Women who ride western in the show ring need a pair of spurs to wear over dress boots. A spur sits round the boot heel and carries a small blunt wheel behind it. The rider rolls the wheel along the horse's side to give a light, exact cue. Judges and spectators see the spurs close up, so the arm facing away from the horse must be richly ornamented, with bright cuts on a dark ground. The arm facing the horse stays plain.

The rider adds her own leather strap, which buttons on at both sides and buckles over the instep. Boot legs differ, so each strap end must be free to lean. Riders use the spurs outdoors in dust, rain and horse sweat, with only a drop of oil as care. Saddlers sometimes spring the arms by hand to adjust the fit.

The maker is a harness-hardware works that runs many patterns in batches. No line can be set aside for this one, and the ornament must repeat without a master engraver cutting each pair.

| Need | Target or limit |
|---|---|
| Volume | 2,000 pairs a year |
| Boot heel | 75 mm wide, round at the back; spur goes on without being spread |
| Strap ends | Leather up to 5 mm thick; slits suit a 14 to 16 mm button head and a 6 to 7 mm neck |
| Strap lean | At least 30° either way from upright |
| Reach, back of boot to wheel tip | 55 to 75 mm |
| Mass | At most 260 g per spur |
| Wheel | Turns freely all round; point tips rounded to at least 1 mm radius in side view |
| Strap pull | 100 N on each strap end, no permanent bend |
| Knock on the wheel | 150 N sideways at its rim, no permanent bend |
| Fitting by hand | 150 N outward at the end of an arm, repeatedly; no set, nothing loosened |

The designer's answer:

**What loads the spur**

Three loads matter. The strap pulls 100 N on each side, forward and up. A knock puts 150 N sideways on the rim of the wheel, at the end of a long lever. A saddler pulls an arm outward with 150 N. The last one sizes the band, and the mass limit pushes back.

**One springy frame**

I make the inside of the band a U of 38 mm radius, so the arms stand 76 mm apart. The arms run straight for 28 mm from the strap hinges to the start of the heel curve, then on past the hinges into rounded, upswept horns.

The first choice is a bent strip of mild steel with a shank welded on, or one casting. From the horn to the back of the heel is a lever of about 88 mm, and the band is 18 mm high there. At 3.5 mm thick, 150 N × 88 mm / 37 mm³ gives about 360 MPa. Mild steel yields at 235 MPa, so the strip would need 4.3 mm. That adds about 35 g and takes the spur to 270 g, over the limit. The weld would also sit where the band bends hardest.

So band, strap bars and shank are one investment casting in 42CrMo4, tempered to about 32 HRC, where it yields at around 800 MPa. Casting also gives me the wavy edges and the forked shank without further shaping. The frame is the same for both feet, so one wax die serves the pair.

**Letting the strap lean**

A button fixed to the band would force the leather to bend whenever the boot leg is wider or narrower. I put each button on a hanger that swings on a bar. The bar could be a separate pin in drilled lugs, but casting it in place saves a part and its fastening. It is 3.4 mm thick and spans a 16.8 mm notch in the top of the arm.

Its position decides whether the boot goes in. The hanger is 1.5 mm sheet, curled round the bar to an outside radius of 3.5 mm. With the bar in the middle of the band's thickness, the curls would leave only 72.5 mm between them. I move the bar 1.45 mm outboard. The curls then leave 75.4 mm, and 76 mm once the boot has pushed out their play. The price is a curl that stands about 2 mm proud of the ornament.

The hanger is mild steel, because it must be closed cold round the bar. The curl covers 300°, and the 0.25 mm gap between its end and the plate can't pass the 3.4 mm bar. With 8,000 a year and a curl to form, a progressive die is worth making.

The button is cold-headed brass with a 15 mm head. Its neck is 6.5 mm across and 5.5 mm long, to take the 5 mm leather. Its tail is riveted behind the hanger.

**Shank, fork and wheel**

The shank is 10 mm wide and ends 53 mm behind the band. It sweeps up, so that the wheel's lowest point stays 14.5 mm above the band's lower edge. A level shank at mid-band would bring it almost down to that edge.

The wheel, or rowel, is 30 mm across and 3 mm thick, with ten points. Its centre drops only 15 × (1 − cos 18°) = 0.7 mm between points. With six points it would drop 2 mm and roll roughly. It is laser cut from brass sheet, which needs no die, then reamed, tumbled blunt and nickel plated.

The fork slot is 3.7 mm wide, which leaves 0.7 mm of side play, and its rounded end lies 2 mm past the wheel on the centre line. It passes right through from top to bottom, so the wax die can form it.

A plain rivet across the fork is the obvious axle, but setting it would squeeze the cheeks. About 1 kN is enough to close that 0.7 mm (3 × 210,000 MPa × 20 mm⁴ / (16 mm)³ × 0.35 mm for each cheek), and even a thin hollow tail takes about 3 kN to roll over. I use a stainless shoulder rivet instead. Its 4.76 mm journal passes through the near cheek and the wheel, and its shoulder bears on the inside of the far cheek. Only the far cheek is clamped.

**Bright cuts on a dark ground**

Cutting the ornament straight into the band would mean engraving hardened steel, and the cuts would show grey and rust. I solder three 1 mm brass plates to the outward arm, with slanting strips of bare band between them. Band and plates are plated black nickel together, then the plates are engraved through the plating, so the cuts show yellow. The deepest cut is 0.45 mm, under half the sheet. A small cutter on an indexed fixture repeats the pattern, and lacquer keeps the brass bright.

The plates bend about upright lines only, so flat laser-cut blanks press to shape. Soft tin-silver solder melts far below the tempering heat and leaves the band springy. Brazing would soften it.

**Order of assembly**

1. Cast the body, drill the cheeks, harden, gauge and set the arms, and tumble.
2. Solder on the three plates.
3. Hook the bare hangers on and close their curls.
4. Polish and plate the spur as one.
5. Engrave and lacquer the plates.
6. Rivet the finished buttons to the hangers.
7. Slide in the rowel, push the pin home and clinch it.

The buttons come after the plates are engraved, so they aren't in the cutter's way. There are no bought parts beyond wire, sheet and solder.

**Check against the brief**

- Volume: not shown yet. It means 4,000 bodies and 12,000 engraved plates a year, and the engraving must still be timed against the hours the works has free between other batches. Dies are needed for the wax, the hangers, the headed parts and the curve of the plates; the outlines of rowels and plates are laser cut.
- Boot heel: met as drawn, 75.4 mm against 75 mm at the tightest place on the band. Casting and hardening can use up that 0.4 mm, so each body must be gauged and set after hardening. The button tails stand 73 mm apart with the hangers upright, but the hangers simply lean out.
- Strap ends: met. Head 15 mm, neck 6.5 mm, room for 5.5 mm of leather.
- Strap lean: met, 125° inward and at least 158° outward off the boot.
- Reach: met, 66 mm.
- Mass: met by estimate, about 235 g: band 145, shank 35, plates 17, hangers and buttons 25, rowel and pin 12.
- Wheel: met. It has 0.24 mm of play on the pin, and in side view its tips are rounded to 1.2 mm.
- Strap pull: met by calculation. With the leather hard against the button head and the line of pull passing through the bar's axis, the hanger's 11 mm waist sees 100 N × 5.2 mm / 4.2 mm³ = 125 MPa, or about 150 MPa with the twist of a 45° forward pull, against 235. As a simple beam the bar sees 100 N × 4.2 mm / 3.9 mm³, about 110 MPa, and the button's tail about 75 MPa.
- Knock: met by calculation. If one cheek carries it all, 150 N × 30 mm / 12.4 mm³ is 360 MPa, or about 400 MPa with its rounded edges. A rowel point sees about 190 MPa, which calls for half-hard sheet.
- Fitting by hand: the band meets it at 360 MPa. The ornament misses it, because repeated hard springing can lift the end of the heel plate, where the arm bends most. Before release that end needs a mechanical hold besides the solder, without overstressing the band, and sample spurs must take 150 N over and over with no set and no plate lifting. The model doesn't have that mechanical hold yet.
- Dust, rain and sweat: to be tested. Plating reaches poorly into the closed curls, so the hinges depend on their oil.

Other trade-offs remain. The curl is not welded, and a snag of several times the strap pull will open it. The buyer has still to be asked whether its end should be tacked to the plate. The hanger's edges are rounded to only 0.4 mm. The button's tail is riveted after its stress relief and keeps some stress; I have it orbit riveted, since one press blow would swell the neck. Stressed brass can crack in horse sweat, so riveted samples must pass an ammonia test before release, or the button needs a brass with less zinc. And because one body serves both feet, the left spur shows the pin's clinched end on its ornamented side.

design.py (build123d, millimetres) builds the pieces and their assembly, and ends with product, the parts list, where each made piece names the folder of its shop programs. Its other words: bodies: what moves as one, the first standing still; joins: how the copies of a body hold; joints: a tree, each at 0 in the pose drawn; after: joints that move first; loose: taken away before the rest moves; stops: copies that meet at the end of a range; order: each copy with the way it comes from, and how far; show: about six seconds of the product at work; set: formed after fitting; yearly: how many are made in a year; spec: the ratings, loads, sizes and flows of such a product.

FILE: design.py
from functools import cache
from math import cos, isclose, pi, radians, sin, sqrt

from build123d import *


# Heel band. The origin lies on the floor between the hinges, and the heel points to +x.
HEEL_R = 38  # fits the heel of a ladies' boot
BAND_T, EDGE_R = 3.5, 1
SEAT_EDGE_R = 0.5  # on the outer face, whose flat carries the overlays right to their rims
ARM = 28  # straight, from the middle of the hinge to the start of the heel curve
OVERLAY_T = 1
SOLDER = 0.05
SEAT_R = HEEL_R + BAND_T + SOLDER
FACE_R = SEAT_R + OVERLAY_T
FLAT_R = SEAT_R + OVERLAY_T / 2  # band and overlays are unrolled at this radius, as (along, up)
BACK = ARM + FLAT_R * pi / 2
BAND_TOP = [(BACK, 24), (84, 24.6), (76, 26), (66, 29), (56, 30.3), (46, 28), (37, 26.5), (30, 28), (22, 29.5), (14, 27.5), (7, 25.3), (0, 24.5)]
BAND_HORN = [(-8, 25.5), (-12, 29.5), (-15, 32.5), (-17.6, 33.2), (-19.8, 30.6), (-20.5, 25), (-19.7, 17), (-16, 9), (-9, 2.3)]
BAND_FOOT = [(2, 0), (12, 1.4), (22, 4), (29, 1.7), (36, 0), (43, 1.7), (51, 4), (58, 1.8), (66, 0), (76, 2), (86, 5.3), (BACK, 6)]

# Hinge: a round bar over a window
HANGER_W, HANGER_T = 16, 1.5
BAR_D = 3.4  # cast in one with the band
HINGE_Y = HEEL_R + HANGER_T + BAR_D / 2  # the bar lies outboard, so that a boot presses the curl flush with the band
HINGE_Z = 23.5
WINDOW_W, WINDOW_R, SILL_Z = 16.8, 0.5, 17.5
SILL_CHAMFER = 0.8  # toward the boot

# Shank and rowel pin. Both spurs have the same
SHANK_W, CHEEK_R, FLARE_R = 10, 5.5, 8
PIN_X, PIN_Z = 117, 29.5
ROOT_X = ARM + HEEL_R - 4
SHANK_TOP = [(ROOT_X, 23.8), (72, 23.5), (82, 22.5), (90, 23.7), (97, 26.7), (104, 30.5), (111, 33.9)]
SHANK_BELLY = [(ROOT_X, 9), (72, 10), (82, 12.5), (92, 16.3), (100, 20.3), (108, 23.5)]
LEVEL_ENDS = dict(tangents=[(1, 0), (1, 0)], tangent_scalars=(1, 1))
SLOT_W, SLOT_REACH = 3.7, 17
PIN_HEAD_D, PIN_HEAD_H = 8.3, 2.9
# The pin is a shoulder rivet. Its shoulder bears inside the far cheek, so that setting it can't close the fork
PIN_D, PIN_HOLE = 4.76, 4.9  # 3/16 in, the trade's size for rowels
JOURNAL_L = (SHANK_W + SLOT_W) / 2
PIN_TAIL_D, PIN_TAIL_HOLE = 3.5, 3.7
PIN_BORE, PIN_BORE_IN, PIN_BORE_POINT, CLINCH_D = 2.5, 0.5, 0.75, 5.3  # the hollow end rolls over with too little force to swell the journal

# Rowel
ROWEL_D, VALLEY_D, ROWEL_T, POINTS = 30, 14, 3, 10
ROWEL_BORE = 5
POINT = [(ROWEL_D / 2, -0.14), (ROWEL_D / 2, 0.14), (VALLEY_D / 2, 0.5)]  # corners, as (radius, share of the pitch)
POINT_R, VALLEY_R, BLUNT_R = 1.2, 0.4, 0.5

# Hanger, about its hinge: x along the bar, -y outward, z toward the button
CURL_R, CURL = 2, 300
HANGER_EDGE_R = 0.4
BUTTON_Z = 23.5
HANGER_HOLE = 4.2
EYE_R = HANGER_W / 2 - 0.1
HANGER_SIDE = [(HANGER_W / 2, 11.3, 2), (4.6, 16.5, 4.5), (HANGER_W / 2, 21.2, EYE_R), (HANGER_W / 2, BUTTON_Z + HANGER_W / 2, EYE_R)]  # x, z, radius

# Button, standing on its shoulder
HEAD_D, RIM_H, DOME_H = 15, 0.8, 2.6
DOME_R = (HEAD_D**2 / 4 + DOME_H**2) / (2 * DOME_H)
NECK_D, NECK_H = 6.5, 5.5  # takes the slit of a spur strap
BUTTON_H = NECK_H + RIM_H + DOME_H
TAIL_D, SET_D, SET_H, SET_RIM = 4, 6.4, 1.2, 0.3  # the tail fills its hole and is riveted to a low cone toward the boot
SET_TAIL = [(0, -HANGER_T - SET_H), (TAIL_D / 2, -HANGER_T - SET_H), (SET_D / 2, -HANGER_T - SET_RIM),
            (SET_D / 2, -HANGER_T), (HANGER_HOLE / 2, -HANGER_T), (HANGER_HOLE / 2, 0)]
# Its flower: a ring, and petals of three rays and two crescents. Points are (radius, degrees, depth).
FLOWER_GRAVER_D, PETALS = 1.5, 5
FLOWER_RING = (1.2, 0, 0.35)
RAYS = [[(2.6, angle, -0.05), (4.1, angle, 0.2), (5.6, angle, -0.05)] for angle in (-17, 0, 17)]
CRESCENTS = [[(4.3, 32 * hand, -0.1), (6.1, 23 * hand, 0.3), (6.6, 2 * hand, -0.1)] for hand in (-1, 1)]

# Overlays: what lies of the band's outline between slanting edges. The arm toward the horse is bare
NOTCH_PLAY, CORNER_R, RIM_R = 0.2, 0.8, 0.5  # the rims are polished round on the soldered spur
PANELS = {
    "tip": [(-25, -2), (18, -2), (39, 36), (-25, 36)],
    "middle": [(23.5, -2), (47.5, -2), (75.5, 36), (44.5, 36)],
    "heel": [(53, -2), (82, -2), (82, 36), (81, 36)]}
FACING = {"tip": 1, "middle": 27, "heel": 57}  # degrees round the heel from which each is engraved
BORDER_W, ZIGZAG_H, ZIGZAG_PITCH, ZIGZAG_LINE, ZIGZAG_DEPTH = 3, 1.6, 1.6, 0.8, 0.2
LEAF_GRAVER_D = 2  # leaves end round, where a hand graver leaves them square
LEAF_SINK = (-0.03, 0.35, 1)  # share of its depth at the tail, middle and head of a leaf
LEAVES = {  # tail, head, bow to the left, depth
    "tip": [
        ((-16.8, 27.2), (-12.5, 21.2), -1.1, 0.4), ((-16.8, 21), (-12, 15.4), -0.8, 0.4), ((-14.4, 12.4), (-6.6, 7), -1, 0.35),
        ((-7.8, 13.8), (0.4, 13.2), -1.1, 0.4), ((-5.8, 10.6), (2.8, 10.8), -1.3, 0.45), ((-4.4, 7.8), (7.4, 10), -1.7, 0.45),
        ((-1, 5.8), (10.4, 10.8), -2.7, 0.35), ((1.8, 12.4), (9.6, 12.9), 0.8, 0.3), ((6.2, 4.6), (16, 10.4), -1.4, 0.4),
        ((11.6, 10.4), (19, 12.8), 1.3, 0.35), ((13, 5.8), (20.4, 11.2), -1.6, 0.4), ((12.2, 16.2), (17, 21), -0.8, 0.35),
        ((12, 15.1), (21.6, 22.4), -1.9, 0.45), ((16.4, 15.1), (23.4, 20.6), -1.4, 0.3), ((21.2, 15.8), (27.8, 23), -1.1, 0.4),
        ((12.8, 18.8), (26, 24.6), 2, 0.35)],
    "middle": [
        ((33.4, 9.2), (39.6, 18.6), -0.4, 0.45), ((32, 6.4), (43.4, 19.4), -1.3, 0.35), ((36.5, 9.6), (49.2, 22.4), -1.6, 0.45),
        ((44.5, 14.8), (54.4, 23), -0.9, 0.45), ((49, 16.6), (60.4, 23.4), -0.8, 0.4), ((41.4, 19.4), (58.4, 25.6), 2.2, 0.35),
        ((49, 15.6), (55.4, 15.8), 0.6, 0.35), ((39.5, 11), (50.4, 13.2), 1.1, 0.4), ((33, 6), (49.2, 10.6), 1.8, 0.45),
        ((34, 5.6), (47, 8), 1, 0.3), ((31.6, 3.8), (42.4, 4.9), 0.2, 0.45), ((44, 5.8), (54, 13), -1, 0.25)],
    "heel": [
        ((62.5, 4.8), (74, 19), -0.6, 0.4), ((65.5, 6), (77.4, 17.4), -1.1, 0.4),
        ((66, 4.8), (77.8, 12.4), 0.3, 0.4), ((67, 3.8), (77.8, 7.6), 0.5, 0.35)]}

LEFT, RIGHT = Location(), Pos(18, 20) * Rot(Z=137)
SWING_IN = -125  # the hanger lies on the sill of its window
SWING_OUT = {"dressed": 158, "bare": 161}  # the button meets the overlay or the band
LEANING, DROPPED = -53, 130
HANGERS = [(LEFT, -1, LEANING), (LEFT, 1, DROPPED), (RIGHT, 1, SWING_IN), (RIGHT, -1, DROPPED)]  # spur, arm, swing
ROWEL_TURN, FLOWER_TURN = 31, 35


def beside(curve, at, distance):
    """The point that lies `distance` to the left of a flat curve."""
    return curve.position_at(at) + curve.tangent_at(at).rotate(Axis.Z, 90) * distance


def rolled(point, radius):
    """Where a point of the unrolled band lies on the left arm."""
    along, up, _ = Vector(point)
    turn = max(along - ARM, 0) / FLAT_R
    return Vector(min(along, ARM) + radius * sin(turn), -radius * cos(turn), up)


def prism(flat, radius, facing):
    """A prism, `facing` degrees round the heel, that pierces the left arm where an unrolled face lies on it."""
    view = Plane.XZ.rotated((0, 0, facing))

    def seen(edge):
        steps = 1 if edge.geom_type == GeomType.LINE and edge.length < 4 else int(edge.length) + 2
        spots = [rolled(p, radius).project_to_plane(view) for p in edge.positions([i / steps for i in range(steps + 1)])]
        return Edge.make_spline(spots) if steps > 1 else Edge.make_line(*spots)

    outer, *inner = [Wire([seen(edge) for edge in wire.edges()]) for wire in (flat.outer_wire(), *flat.inner_wires())]
    return Solid.extrude(Face(outer, inner), view.z_dir * 3 * HEEL_R)


def bent(flat, radius, thickness, facing):
    """An unrolled face as a plate that is bent round the left arm."""
    with BuildLine(Plane.XY.offset(-5)) as plan:
        Line((-ARM, -radius), (ARM, -radius))
        CenterArc((ARM, 0), radius, -90, 100)
    wall = Shell.extrude(plan.wire(), (0, 0, 2 * HINGE_Z))
    return Solid.thicken(Shell(wall.intersect(prism(flat, radius, facing)).faces()), -thickness)


def edges_at(part, radius):
    """The edges that run round the heel at this radius."""
    middle = Edge.make_line((-ARM, 0), (ARM, 0))
    return [e for e in part.edges() if all(abs(middle.distance_to((p.X, p.Y)) - radius) < 0.01 for p in e.positions([0, 0.5, 1]))]


def graver_cut(path, diameter):
    """What a ball graver sweeps along an arc that starts in the air."""
    end = Plane(path @ 1, x_dir=path.normal(), z_dir=path % 1)
    with BuildPart() as cut:
        with BuildSketch(end):
            Circle(diameter / 2)
        sweep(path=path.reversed())
        with BuildSketch(end):
            Circle(diameter / 2)
            split(bisect_by=Plane.XZ, keep=Keep.BOTTOM)
        revolve(axis=Axis(end.origin, end.x_dir), revolution_arc=180)
    return cut.part


@cache
def band_edge():
    return Edge.make_spline(BAND_TOP + BAND_HORN + BAND_FOOT, tangents=[(-1, 0), (1, 0)], scale=False)


def shank():
    """The shank with its flared root, which is buried in the band."""
    with BuildPart() as part:
        with BuildSketch(Plane.XZ):
            with BuildLine():
                cheek = CenterArc((PIN_X, PIN_Z), CHEEK_R, -90, 180)
                Spline(*SHANK_TOP, cheek @ 1, **LEVEL_ENDS)
                Spline(*SHANK_BELLY, cheek @ 0, **LEVEL_ENDS)
                Line(SHANK_TOP[0], SHANK_BELLY[0])
            make_face()
        extrude(amount=HEEL_R, both=True)
        with BuildSketch() as plan:
            with Locations((ARM, 0)):
                Circle(HEEL_R + BAND_T - 0.2)
                Rectangle(PIN_X, SHANK_W, align=(Align.MIN, Align.CENTER))
            fillet([v for v in plan.vertices() if abs(v.Y) > 1 and v.X < PIN_X], FLARE_R)
        extrude(amount=2 * PIN_Z, mode=Mode.INTERSECT)
        flanks = [e for e in part.edges() if e.center().X > ROOT_X + 0.1 and abs(e.center().Y) > 1]
        fillet([e for e in flanks if e.geom_type != GeomType.LINE and abs(e.tangent_at(0).Z) < 0.99], EDGE_R)
        with Locations((ARM, 0)):
            Cylinder(HEEL_R + BAND_T / 2, 4 * PIN_Z, mode=Mode.SUBTRACT)
    return part.part


def casting():
    """Band, hinge bars and forked shank in one."""
    half = bent(Face(Wire(band_edge()).close()), HEEL_R, BAND_T, 45)
    with BuildPart() as body:
        add(half)
        mirror(about=Plane.XZ)
        for radius, edge_r in ((HEEL_R, EDGE_R), (HEEL_R + BAND_T, SEAT_EDGE_R)):
            fillet([e for e in edges_at(body, radius) if e.length > HEEL_R], edge_r)
        add(shank())
        with BuildSketch(Plane.XZ):
            with Locations((0, SILL_Z)):
                RectangleRounded(WINDOW_W, HINGE_Z, WINDOW_R, align=(Align.CENTER, Align.MIN))
        extrude(amount=2 * HEEL_R, both=True, mode=Mode.SUBTRACT)
        with BuildSketch(Plane.YZ):
            with Locations((-HEEL_R, SILL_Z), (HEEL_R, SILL_Z)):
                RegularPolygon(SILL_CHAMFER, 4)
        extrude(amount=WINDOW_W / 2, both=True, mode=Mode.SUBTRACT)
        with BuildSketch(Plane.YZ):
            with Locations((-HINGE_Y, HINGE_Z), (HINGE_Y, HINGE_Z)):
                Circle(BAR_D / 2)
        extrude(amount=WINDOW_W / 2, both=True)
        with BuildSketch():
            with Locations((PIN_X, 0)):
                SlotOverall(2 * SLOT_REACH, SLOT_W)
        extrude(amount=2 * PIN_Z, mode=Mode.SUBTRACT)
    return body.part


def make_body():
    with BuildPart() as body:
        add(casting())
        with BuildSketch(Plane.XZ), Locations((PIN_X, PIN_Z)):
            Circle(PIN_HOLE / 2)
        extrude(amount=-SHANK_W, mode=Mode.SUBTRACT)
        with Locations(Plane.XZ), Locations((PIN_X, PIN_Z)):
            Hole(PIN_TAIL_HOLE / 2)
    return body.part


@cache
def overlay_flat(panel):
    with BuildSketch() as flat:
        with BuildLine():
            rim = Spline([beside(band_edge(), i / 150, SEAT_EDGE_R) for i in range(151)])
            Line(rim @ 1, rim @ 0)
        make_face()
        Polygon(*PANELS[panel], align=None, mode=Mode.INTERSECT)
        with Locations((0, SILL_Z - NOTCH_PLAY)):
            Rectangle(WINDOW_W + 2 * NOTCH_PLAY, HINGE_Z, align=(Align.CENTER, Align.MIN), mode=Mode.SUBTRACT)
        fillet(flat.vertices(), CORNER_R)
    return flat.face()


def zigzag(panel, shift):
    """Corners of the wriggled border, `shift` outward from its inner limit."""
    path = overlay_flat(panel).outer_wire().offset_2d(-BORDER_W)
    count = 2 * round(path.length / ZIGZAG_PITCH)
    outward = -1 if Face(path).is_inside(beside(path, 0.3, 0.1)) else 1
    return [beside(path, i / count, outward * (shift + i % 2 * ZIGZAG_H)) for i in range(count)]


def leaf_path(tail, head, bow, depth):
    """The arc of the ball graver's centre, which sinks from the tail of a leaf to its head."""
    spots = tail, beside(Edge.make_line(tail, head), 0.5, bow), head
    return Edge.make_three_point_arc(*[rolled(p, FACE_R + LEAF_GRAVER_D / 2 - depth * share) for p, share in zip(spots, LEAF_SINK)])


@cache
def make_left_overlay(panel):
    plate = bent(overlay_flat(panel), SEAT_R, OVERLAY_T, FACING[panel])
    ribbon = Face(Wire.make_polygon(zigzag(panel, ZIGZAG_LINE)), [Wire.make_polygon(zigzag(panel, 0))])
    with BuildPart() as border:
        add(prism(ribbon, FACE_R, FACING[panel]))
        with BuildSketch():
            SlotCenterToCenter(2 * ARM, 2 * (FACE_R - ZIGZAG_DEPTH))
        extrude(amount=2 * HINGE_Z, mode=Mode.SUBTRACT)
    with BuildPart() as overlay:
        add(plate)
        fillet([e for e in edges_at(overlay, FACE_R) if e.geom_type != GeomType.LINE], RIM_R)
        for leaf in LEAVES[panel]:
            add(graver_cut(leaf_path(*leaf), LEAF_GRAVER_D), mode=Mode.SUBTRACT)
        add(border.part, mode=Mode.SUBTRACT)
    return overlay.part


def make_right_overlay(panel):
    return make_left_overlay(panel).mirror(Plane.XZ)


def make_hanger(curl=CURL):
    """With a smaller curl the rest of the foot runs on straight: that is the hook before it is closed."""
    middle = CURL_R + HANGER_T / 2
    side = [(HANGER_W / 2, 0, 0), *HANGER_SIDE]
    corners = side + [(-x, z, r) for x, z, r in reversed(side)]
    with BuildPart() as hanger:
        with BuildSketch(Plane.XZ.offset(-CURL_R)):
            with BuildLine():
                outline = FilletPolyline([c[:2] for c in corners], radius=[c[2] for c in corners[1:-1]])
                Line(outline @ 1, outline @ 0)
            make_face()
        extrude(amount=-HANGER_T)
        with BuildSketch():
            with Locations((0, middle)):
                Rectangle(HANGER_W, HANGER_T)
        revolve(axis=-Axis.X, revolution_arc=curl)
        if curl < CURL:
            extrude(hanger.faces().filter_by(GeomType.PLANE).filter_by(Plane.XY).sort_by(Axis.Y)[0], radians(CURL - curl) * middle)
        fillet([e for e in hanger.edges() if not isclose(e.length, HANGER_T) and not isclose(e.length, HANGER_W)], HANGER_EDGE_R)
        with Locations(Plane.XZ), Locations((0, BUTTON_Z)):
            Hole(HANGER_HOLE / 2)
    return hanger.part


def on_dome(radius, angle, depth):
    """Centre of the ball graver when it is `depth` into the button's dome."""
    outward = Vector(radius, 0, sqrt(DOME_R**2 - radius**2)).normalized().rotate(Axis.Z, angle)
    return Vector(0, 0, BUTTON_H - DOME_R) + outward * (DOME_R + FLOWER_GRAVER_D / 2 - depth)


def petal_paths():
    return [Edge.make_three_point_arc(*[on_dome(*spot) for spot in cut]) for cut in RAYS + CRESCENTS]


def button_side(tail):
    """(radius, z) from the end of the tail to the edge of the dome."""
    return [*tail, (NECK_D / 2, 0), (NECK_D / 2, NECK_H), (HEAD_D / 2, NECK_H), (HEAD_D / 2, NECK_H + RIM_H)]


def make_button(tail=SET_TAIL):
    ring = on_dome(*FLOWER_RING)
    with BuildPart() as button:
        with BuildSketch(Plane.XZ):
            with BuildLine():
                side = Polyline(button_side(tail))
                dome = RadiusArc(side @ 1, (0, BUTTON_H), -DOME_R)
                Line(dome @ 1, side @ 0)
            make_face()
        revolve()
        with Locations((0, 0, ring.Z)):
            Torus(ring.X, FLOWER_GRAVER_D / 2, mode=Mode.SUBTRACT)
        for cut in [graver_cut(path, FLOWER_GRAVER_D) for path in petal_paths()]:
            with PolarLocations(0, PETALS):
                add(cut, mode=Mode.SUBTRACT)
    return button.part


def rowel_flat():
    with BuildSketch() as star:
        Polygon(*[Vector(r, 0).rotate(Axis.Z, 360 * (i + share) / POINTS) for i in range(POINTS) for r, share in POINT], align=None)
        fillet([v for v in star.vertices() if Vector(v).length > ROWEL_D / 2 - 0.1], POINT_R)
        fillet([v for v in star.vertices() if Vector(v).length < VALLEY_D / 2 + 0.1], VALLEY_R)
    return star.face()


def make_rowel():
    with BuildPart() as rowel:
        extrude(rowel_flat(), ROWEL_T / 2, both=True)
        fillet(rowel.edges().filter_by(Axis.Z, reverse=True), BLUNT_R)
        Hole(ROWEL_BORE / 2)
    return rowel.part


def pin_side(tube):
    """(radius, z) from the floor of the bore to the edge of the head, with a length of tube standing out of the fork."""
    floor, end = PIN_BORE_IN - SHANK_W, -SHANK_W - tube
    return [(0, floor + PIN_BORE_POINT), (PIN_BORE / 2, floor), (PIN_BORE / 2, end), (PIN_TAIL_D / 2, end),
            (PIN_TAIL_D / 2, -JOURNAL_L), (PIN_D / 2, -JOURNAL_L), (PIN_D / 2, 0), (PIN_HEAD_D / 2, 0)]


def make_rowel_pin(tube=0):
    """Without a tube, the pin as it is clinched."""
    with BuildPart() as pin:
        with BuildSketch(Plane.XZ):
            with BuildLine():
                side = Polyline(pin_side(tube))
                head = TangentArc((0, PIN_HEAD_H), side @ 1, tangent=(1, 0))
                Line(head @ 0, side @ 0)
            make_face()
            if not tube:
                with BuildLine():
                    bead = TangentArc((PIN_BORE / 2, -SHANK_W), (CLINCH_D / 2, -SHANK_W), tangent=(0, -1))
                    Line(bead @ 1, bead @ 0)
                make_face()
        revolve()
    return pin.part


def hinge(spur, arm, swing):
    """Place of a hanger on a spur's left (-1) or right (1) arm."""
    return spur * Rot(Z=90 + 90 * arm) * Pos(0, -HINGE_Y, HINGE_Z) * Rot(X=swing)


def hub(spur):
    return spur * Pos(PIN_X, 0, PIN_Z) * Rot(X=-90)


if __name__ == "__main__":
    body, hanger, button, rowel, pin = make_body(), make_hanger(), make_button(), make_rowel(), make_rowel_pin()
    assembly = Compound(children=[
        *[spur * body for spur in (LEFT, RIGHT)],  # Body
        LEFT * make_left_overlay("tip"),  # Left tip overlay-1
        LEFT * make_left_overlay("middle"),  # Left middle overlay-1
        LEFT * make_left_overlay("heel"),  # Left heel overlay-1
        RIGHT * make_right_overlay("tip"),  # Right tip overlay-1
        RIGHT * make_right_overlay("middle"),  # Right middle overlay-1
        RIGHT * make_right_overlay("heel"),  # Right heel overlay-1
        *[hinge(*place) * hanger for place in HANGERS],  # Hanger
        *[hinge(*place) * Pos(0, CURL_R, BUTTON_Z) * Rot(90, 0, FLOWER_TURN) * button for place in HANGERS],  # Button
        *[hub(spur) * Rot(Z=-ROWEL_TURN) * rowel for spur in (LEFT, RIGHT)],  # Rowel
        *[hub(spur) * Pos(Z=SHANK_W / 2) * pin for spur in (LEFT, RIGHT)],  # Rowel pin
    ])

SPURS = {"Left": (1, LEFT, -1), "Right": (2, RIGHT, 1)}  # number, place, and the arm that is dressed
STRAP_PULL, ROWEL_PUSH, SPREAD = 100, 150, 150  # newtons
LIFT = 70
ON_STEEL, ON_OVERLAY, ON_BUTTON = "#625a4c nickel", "#8f7c56 nickel", "#8c6e40 nickel"


def way(place, direction):
    return list((place * Pos(direction)).position - place.position)


def overlays(hand):
    return [f"{hand} {panel} overlay-1" for panel in PANELS]


def building(hand):
    """Solder the overlays on and close the bare hangers. The spur is then plated and engraved, and buttons and rowel are riveted on."""
    n, spur, dressed = SPURS[hand]
    steps = [{"put": [f"Body-{n}"]}, *[{"put": [copy], "from": way(spur, (0.5, dressed, 0)), "travel": 20} for copy in overlays(hand)]]
    buttons = []
    for k in (2 * n - 1, 2 * n):
        _, arm, swing = HANGERS[k - 1]
        place = hinge(spur, arm, swing)
        steps.append({"put": [f"Hanger-{k}"], "turn": {"at": list(place.position), "axis": way(place, (1, 0, 0)), "angle": 90 - swing},
                      "path": [way(spur, (0, -10 * arm, 0)), [0, 0, 30]]})
        buttons.append({"put": [f"Button-{k}"], "path": [way(place, (0, -5, 0)), way(place, (0, 0, 30))]})
    return steps + buttons + [
        {"put": [f"Rowel-{n}"], "from": way(spur, (1, 0, 0)), "travel": ROWEL_D},
        {"put": [f"Rowel pin-{n}"], "from": way(spur, (0, 1, 0)), "travel": 2 * SHANK_W}]

def swinging(k):
    """A hanger's joint, and where it falls to either way; neither stop is loaded in use."""
    hand = "Left" if k <= 2 else "Right"
    (n, _, dressed), (_, arm, swing), place = SPURS[hand], HANGERS[k - 1], hinge(*HANGERS[k - 1])
    ends = [SWING_IN - swing, SWING_OUT["dressed" if arm == dressed else "bare"] - swing]
    joint = {"name": f"swing {k}", "type": "hinge", "on": f"{hand.lower()} spur", "moves": f"hanger {k}", "at": list(place.position),
             "axis": way(place, (1, 0, 0)), "range": ends, "holds_by": "hand", "lifted": True}  # it hangs free, and in use the strap holds it up
    meets = [[f"Hanger-{k}", f"Body-{n}"], [f"Button-{k}", overlays(hand)[0] if arm == dressed else f"Body-{n}"]]
    return joint, [{"joint": joint["name"], "at": end, "between": pair} for end, pair in zip(ends, meets)]


product = {
    "name": "Ladies' engraved western show spurs, a pair",
    "yearly": 2000,
    "pieces": {
        "Body": {"folder": "body", "material": "alloy steel 42CrMo4", "finish": ON_STEEL},
        **{f"{hand} {panel} overlay": {"folder": f"{hand.lower()}_{panel}_overlay", "material": "brass C260", "finish": ON_OVERLAY}
           for hand in SPURS for panel in PANELS},
        "Hanger": {"folder": "hanger", "material": "mild steel S235", "finish": ON_STEEL, "set": True},
        "Button": {"folder": "button", "material": "brass C260", "finish": ON_BUTTON, "set": True},
        "Rowel": {"folder": "rowel", "material": "brass C260", "finish": "nickel"},
        "Rowel pin": {"folder": "rowel_pin", "material": "stainless steel 304", "finish": "blackened steel", "set": True}},
    "bodies": {
        **{f"{hand.lower()} spur": [f"Body-{n}", f"Rowel pin-{n}", *overlays(hand)] for hand, (n, _, _) in SPURS.items()},
        **{f"hanger {k}": [f"Hanger-{k}", f"Button-{k}"] for k in range(1, 5)},
        **{f"rowel {n}": [f"Rowel-{n}"] for n in (1, 2)}},
    "joins": [
        *[[copy, f"Body-{n}", "solder"] for hand, (n, _, _) in SPURS.items() for copy in overlays(hand)],  # sweated on with tin-silver solder
        *[[f"Button-{k}", f"Hanger-{k}", "stake"] for k in range(1, 5)],
        *[[f"Rowel pin-{n}", f"Body-{n}", "stake"] for n in (1, 2)]],
    "joints": [
        {"name": "pick up", "type": "slide", "on": "left spur", "moves": "right spur", "at": list(RIGHT.position), "axis": [0, 0, 1],
         "range": [0, LIFT], "loose": True, "after": {"swing 1": -LEANING}},
        *[swinging(k)[0] for k in range(1, 5)],
        *[{"name": f"roll {n}", "type": "hinge", "on": f"{hand.lower()} spur", "moves": f"rowel {n}", "at": list(hub(spur).position),
           "axis": way(spur, (0, 1, 0))} for hand, (n, spur, _) in SPURS.items()]],
    "stops": [stop for k in range(1, 5) for stop in swinging(k)[1]],
    "order": [*[{"group": f"{hand.lower()} spur", "steps": building(hand)} for hand in SPURS],
              {"put": ["@right spur"]}, {"put": ["@left spur"], "from": [0, 0, 1], "travel": LIFT}],
    "show": [
        {"move": {f"swing {k}": -swing for k, (_, _, swing) in enumerate(HANGERS, 1)}, "seconds": 1.5},
        {"move": {"roll 1": 720, "roll 2": 720}, "seconds": 3, "steady": True},
        {"move": {f"swing {k}": 0 for k in range(1, 5)}, "seconds": 1.5}],
    "spec": {"loads": [
        {"on": "Button-1", "newtons": STRAP_PULL, "way": way(hinge(*HANGERS[0]), (-0.7, 0, 0.7))},  # forward and up, over the instep
        {"on": "Rowel-1", "newtons": ROWEL_PUSH, "way": [0, 1, 0], "at": [PIN_X + ROWEL_D / 2, 0, PIN_Z]},
        {"on": "Body-1", "newtons": SPREAD, "way": [0, -1, 0], "at": [0, -HEEL_R, SILL_Z / 2]}]},  # an arm pulled open by hand
}
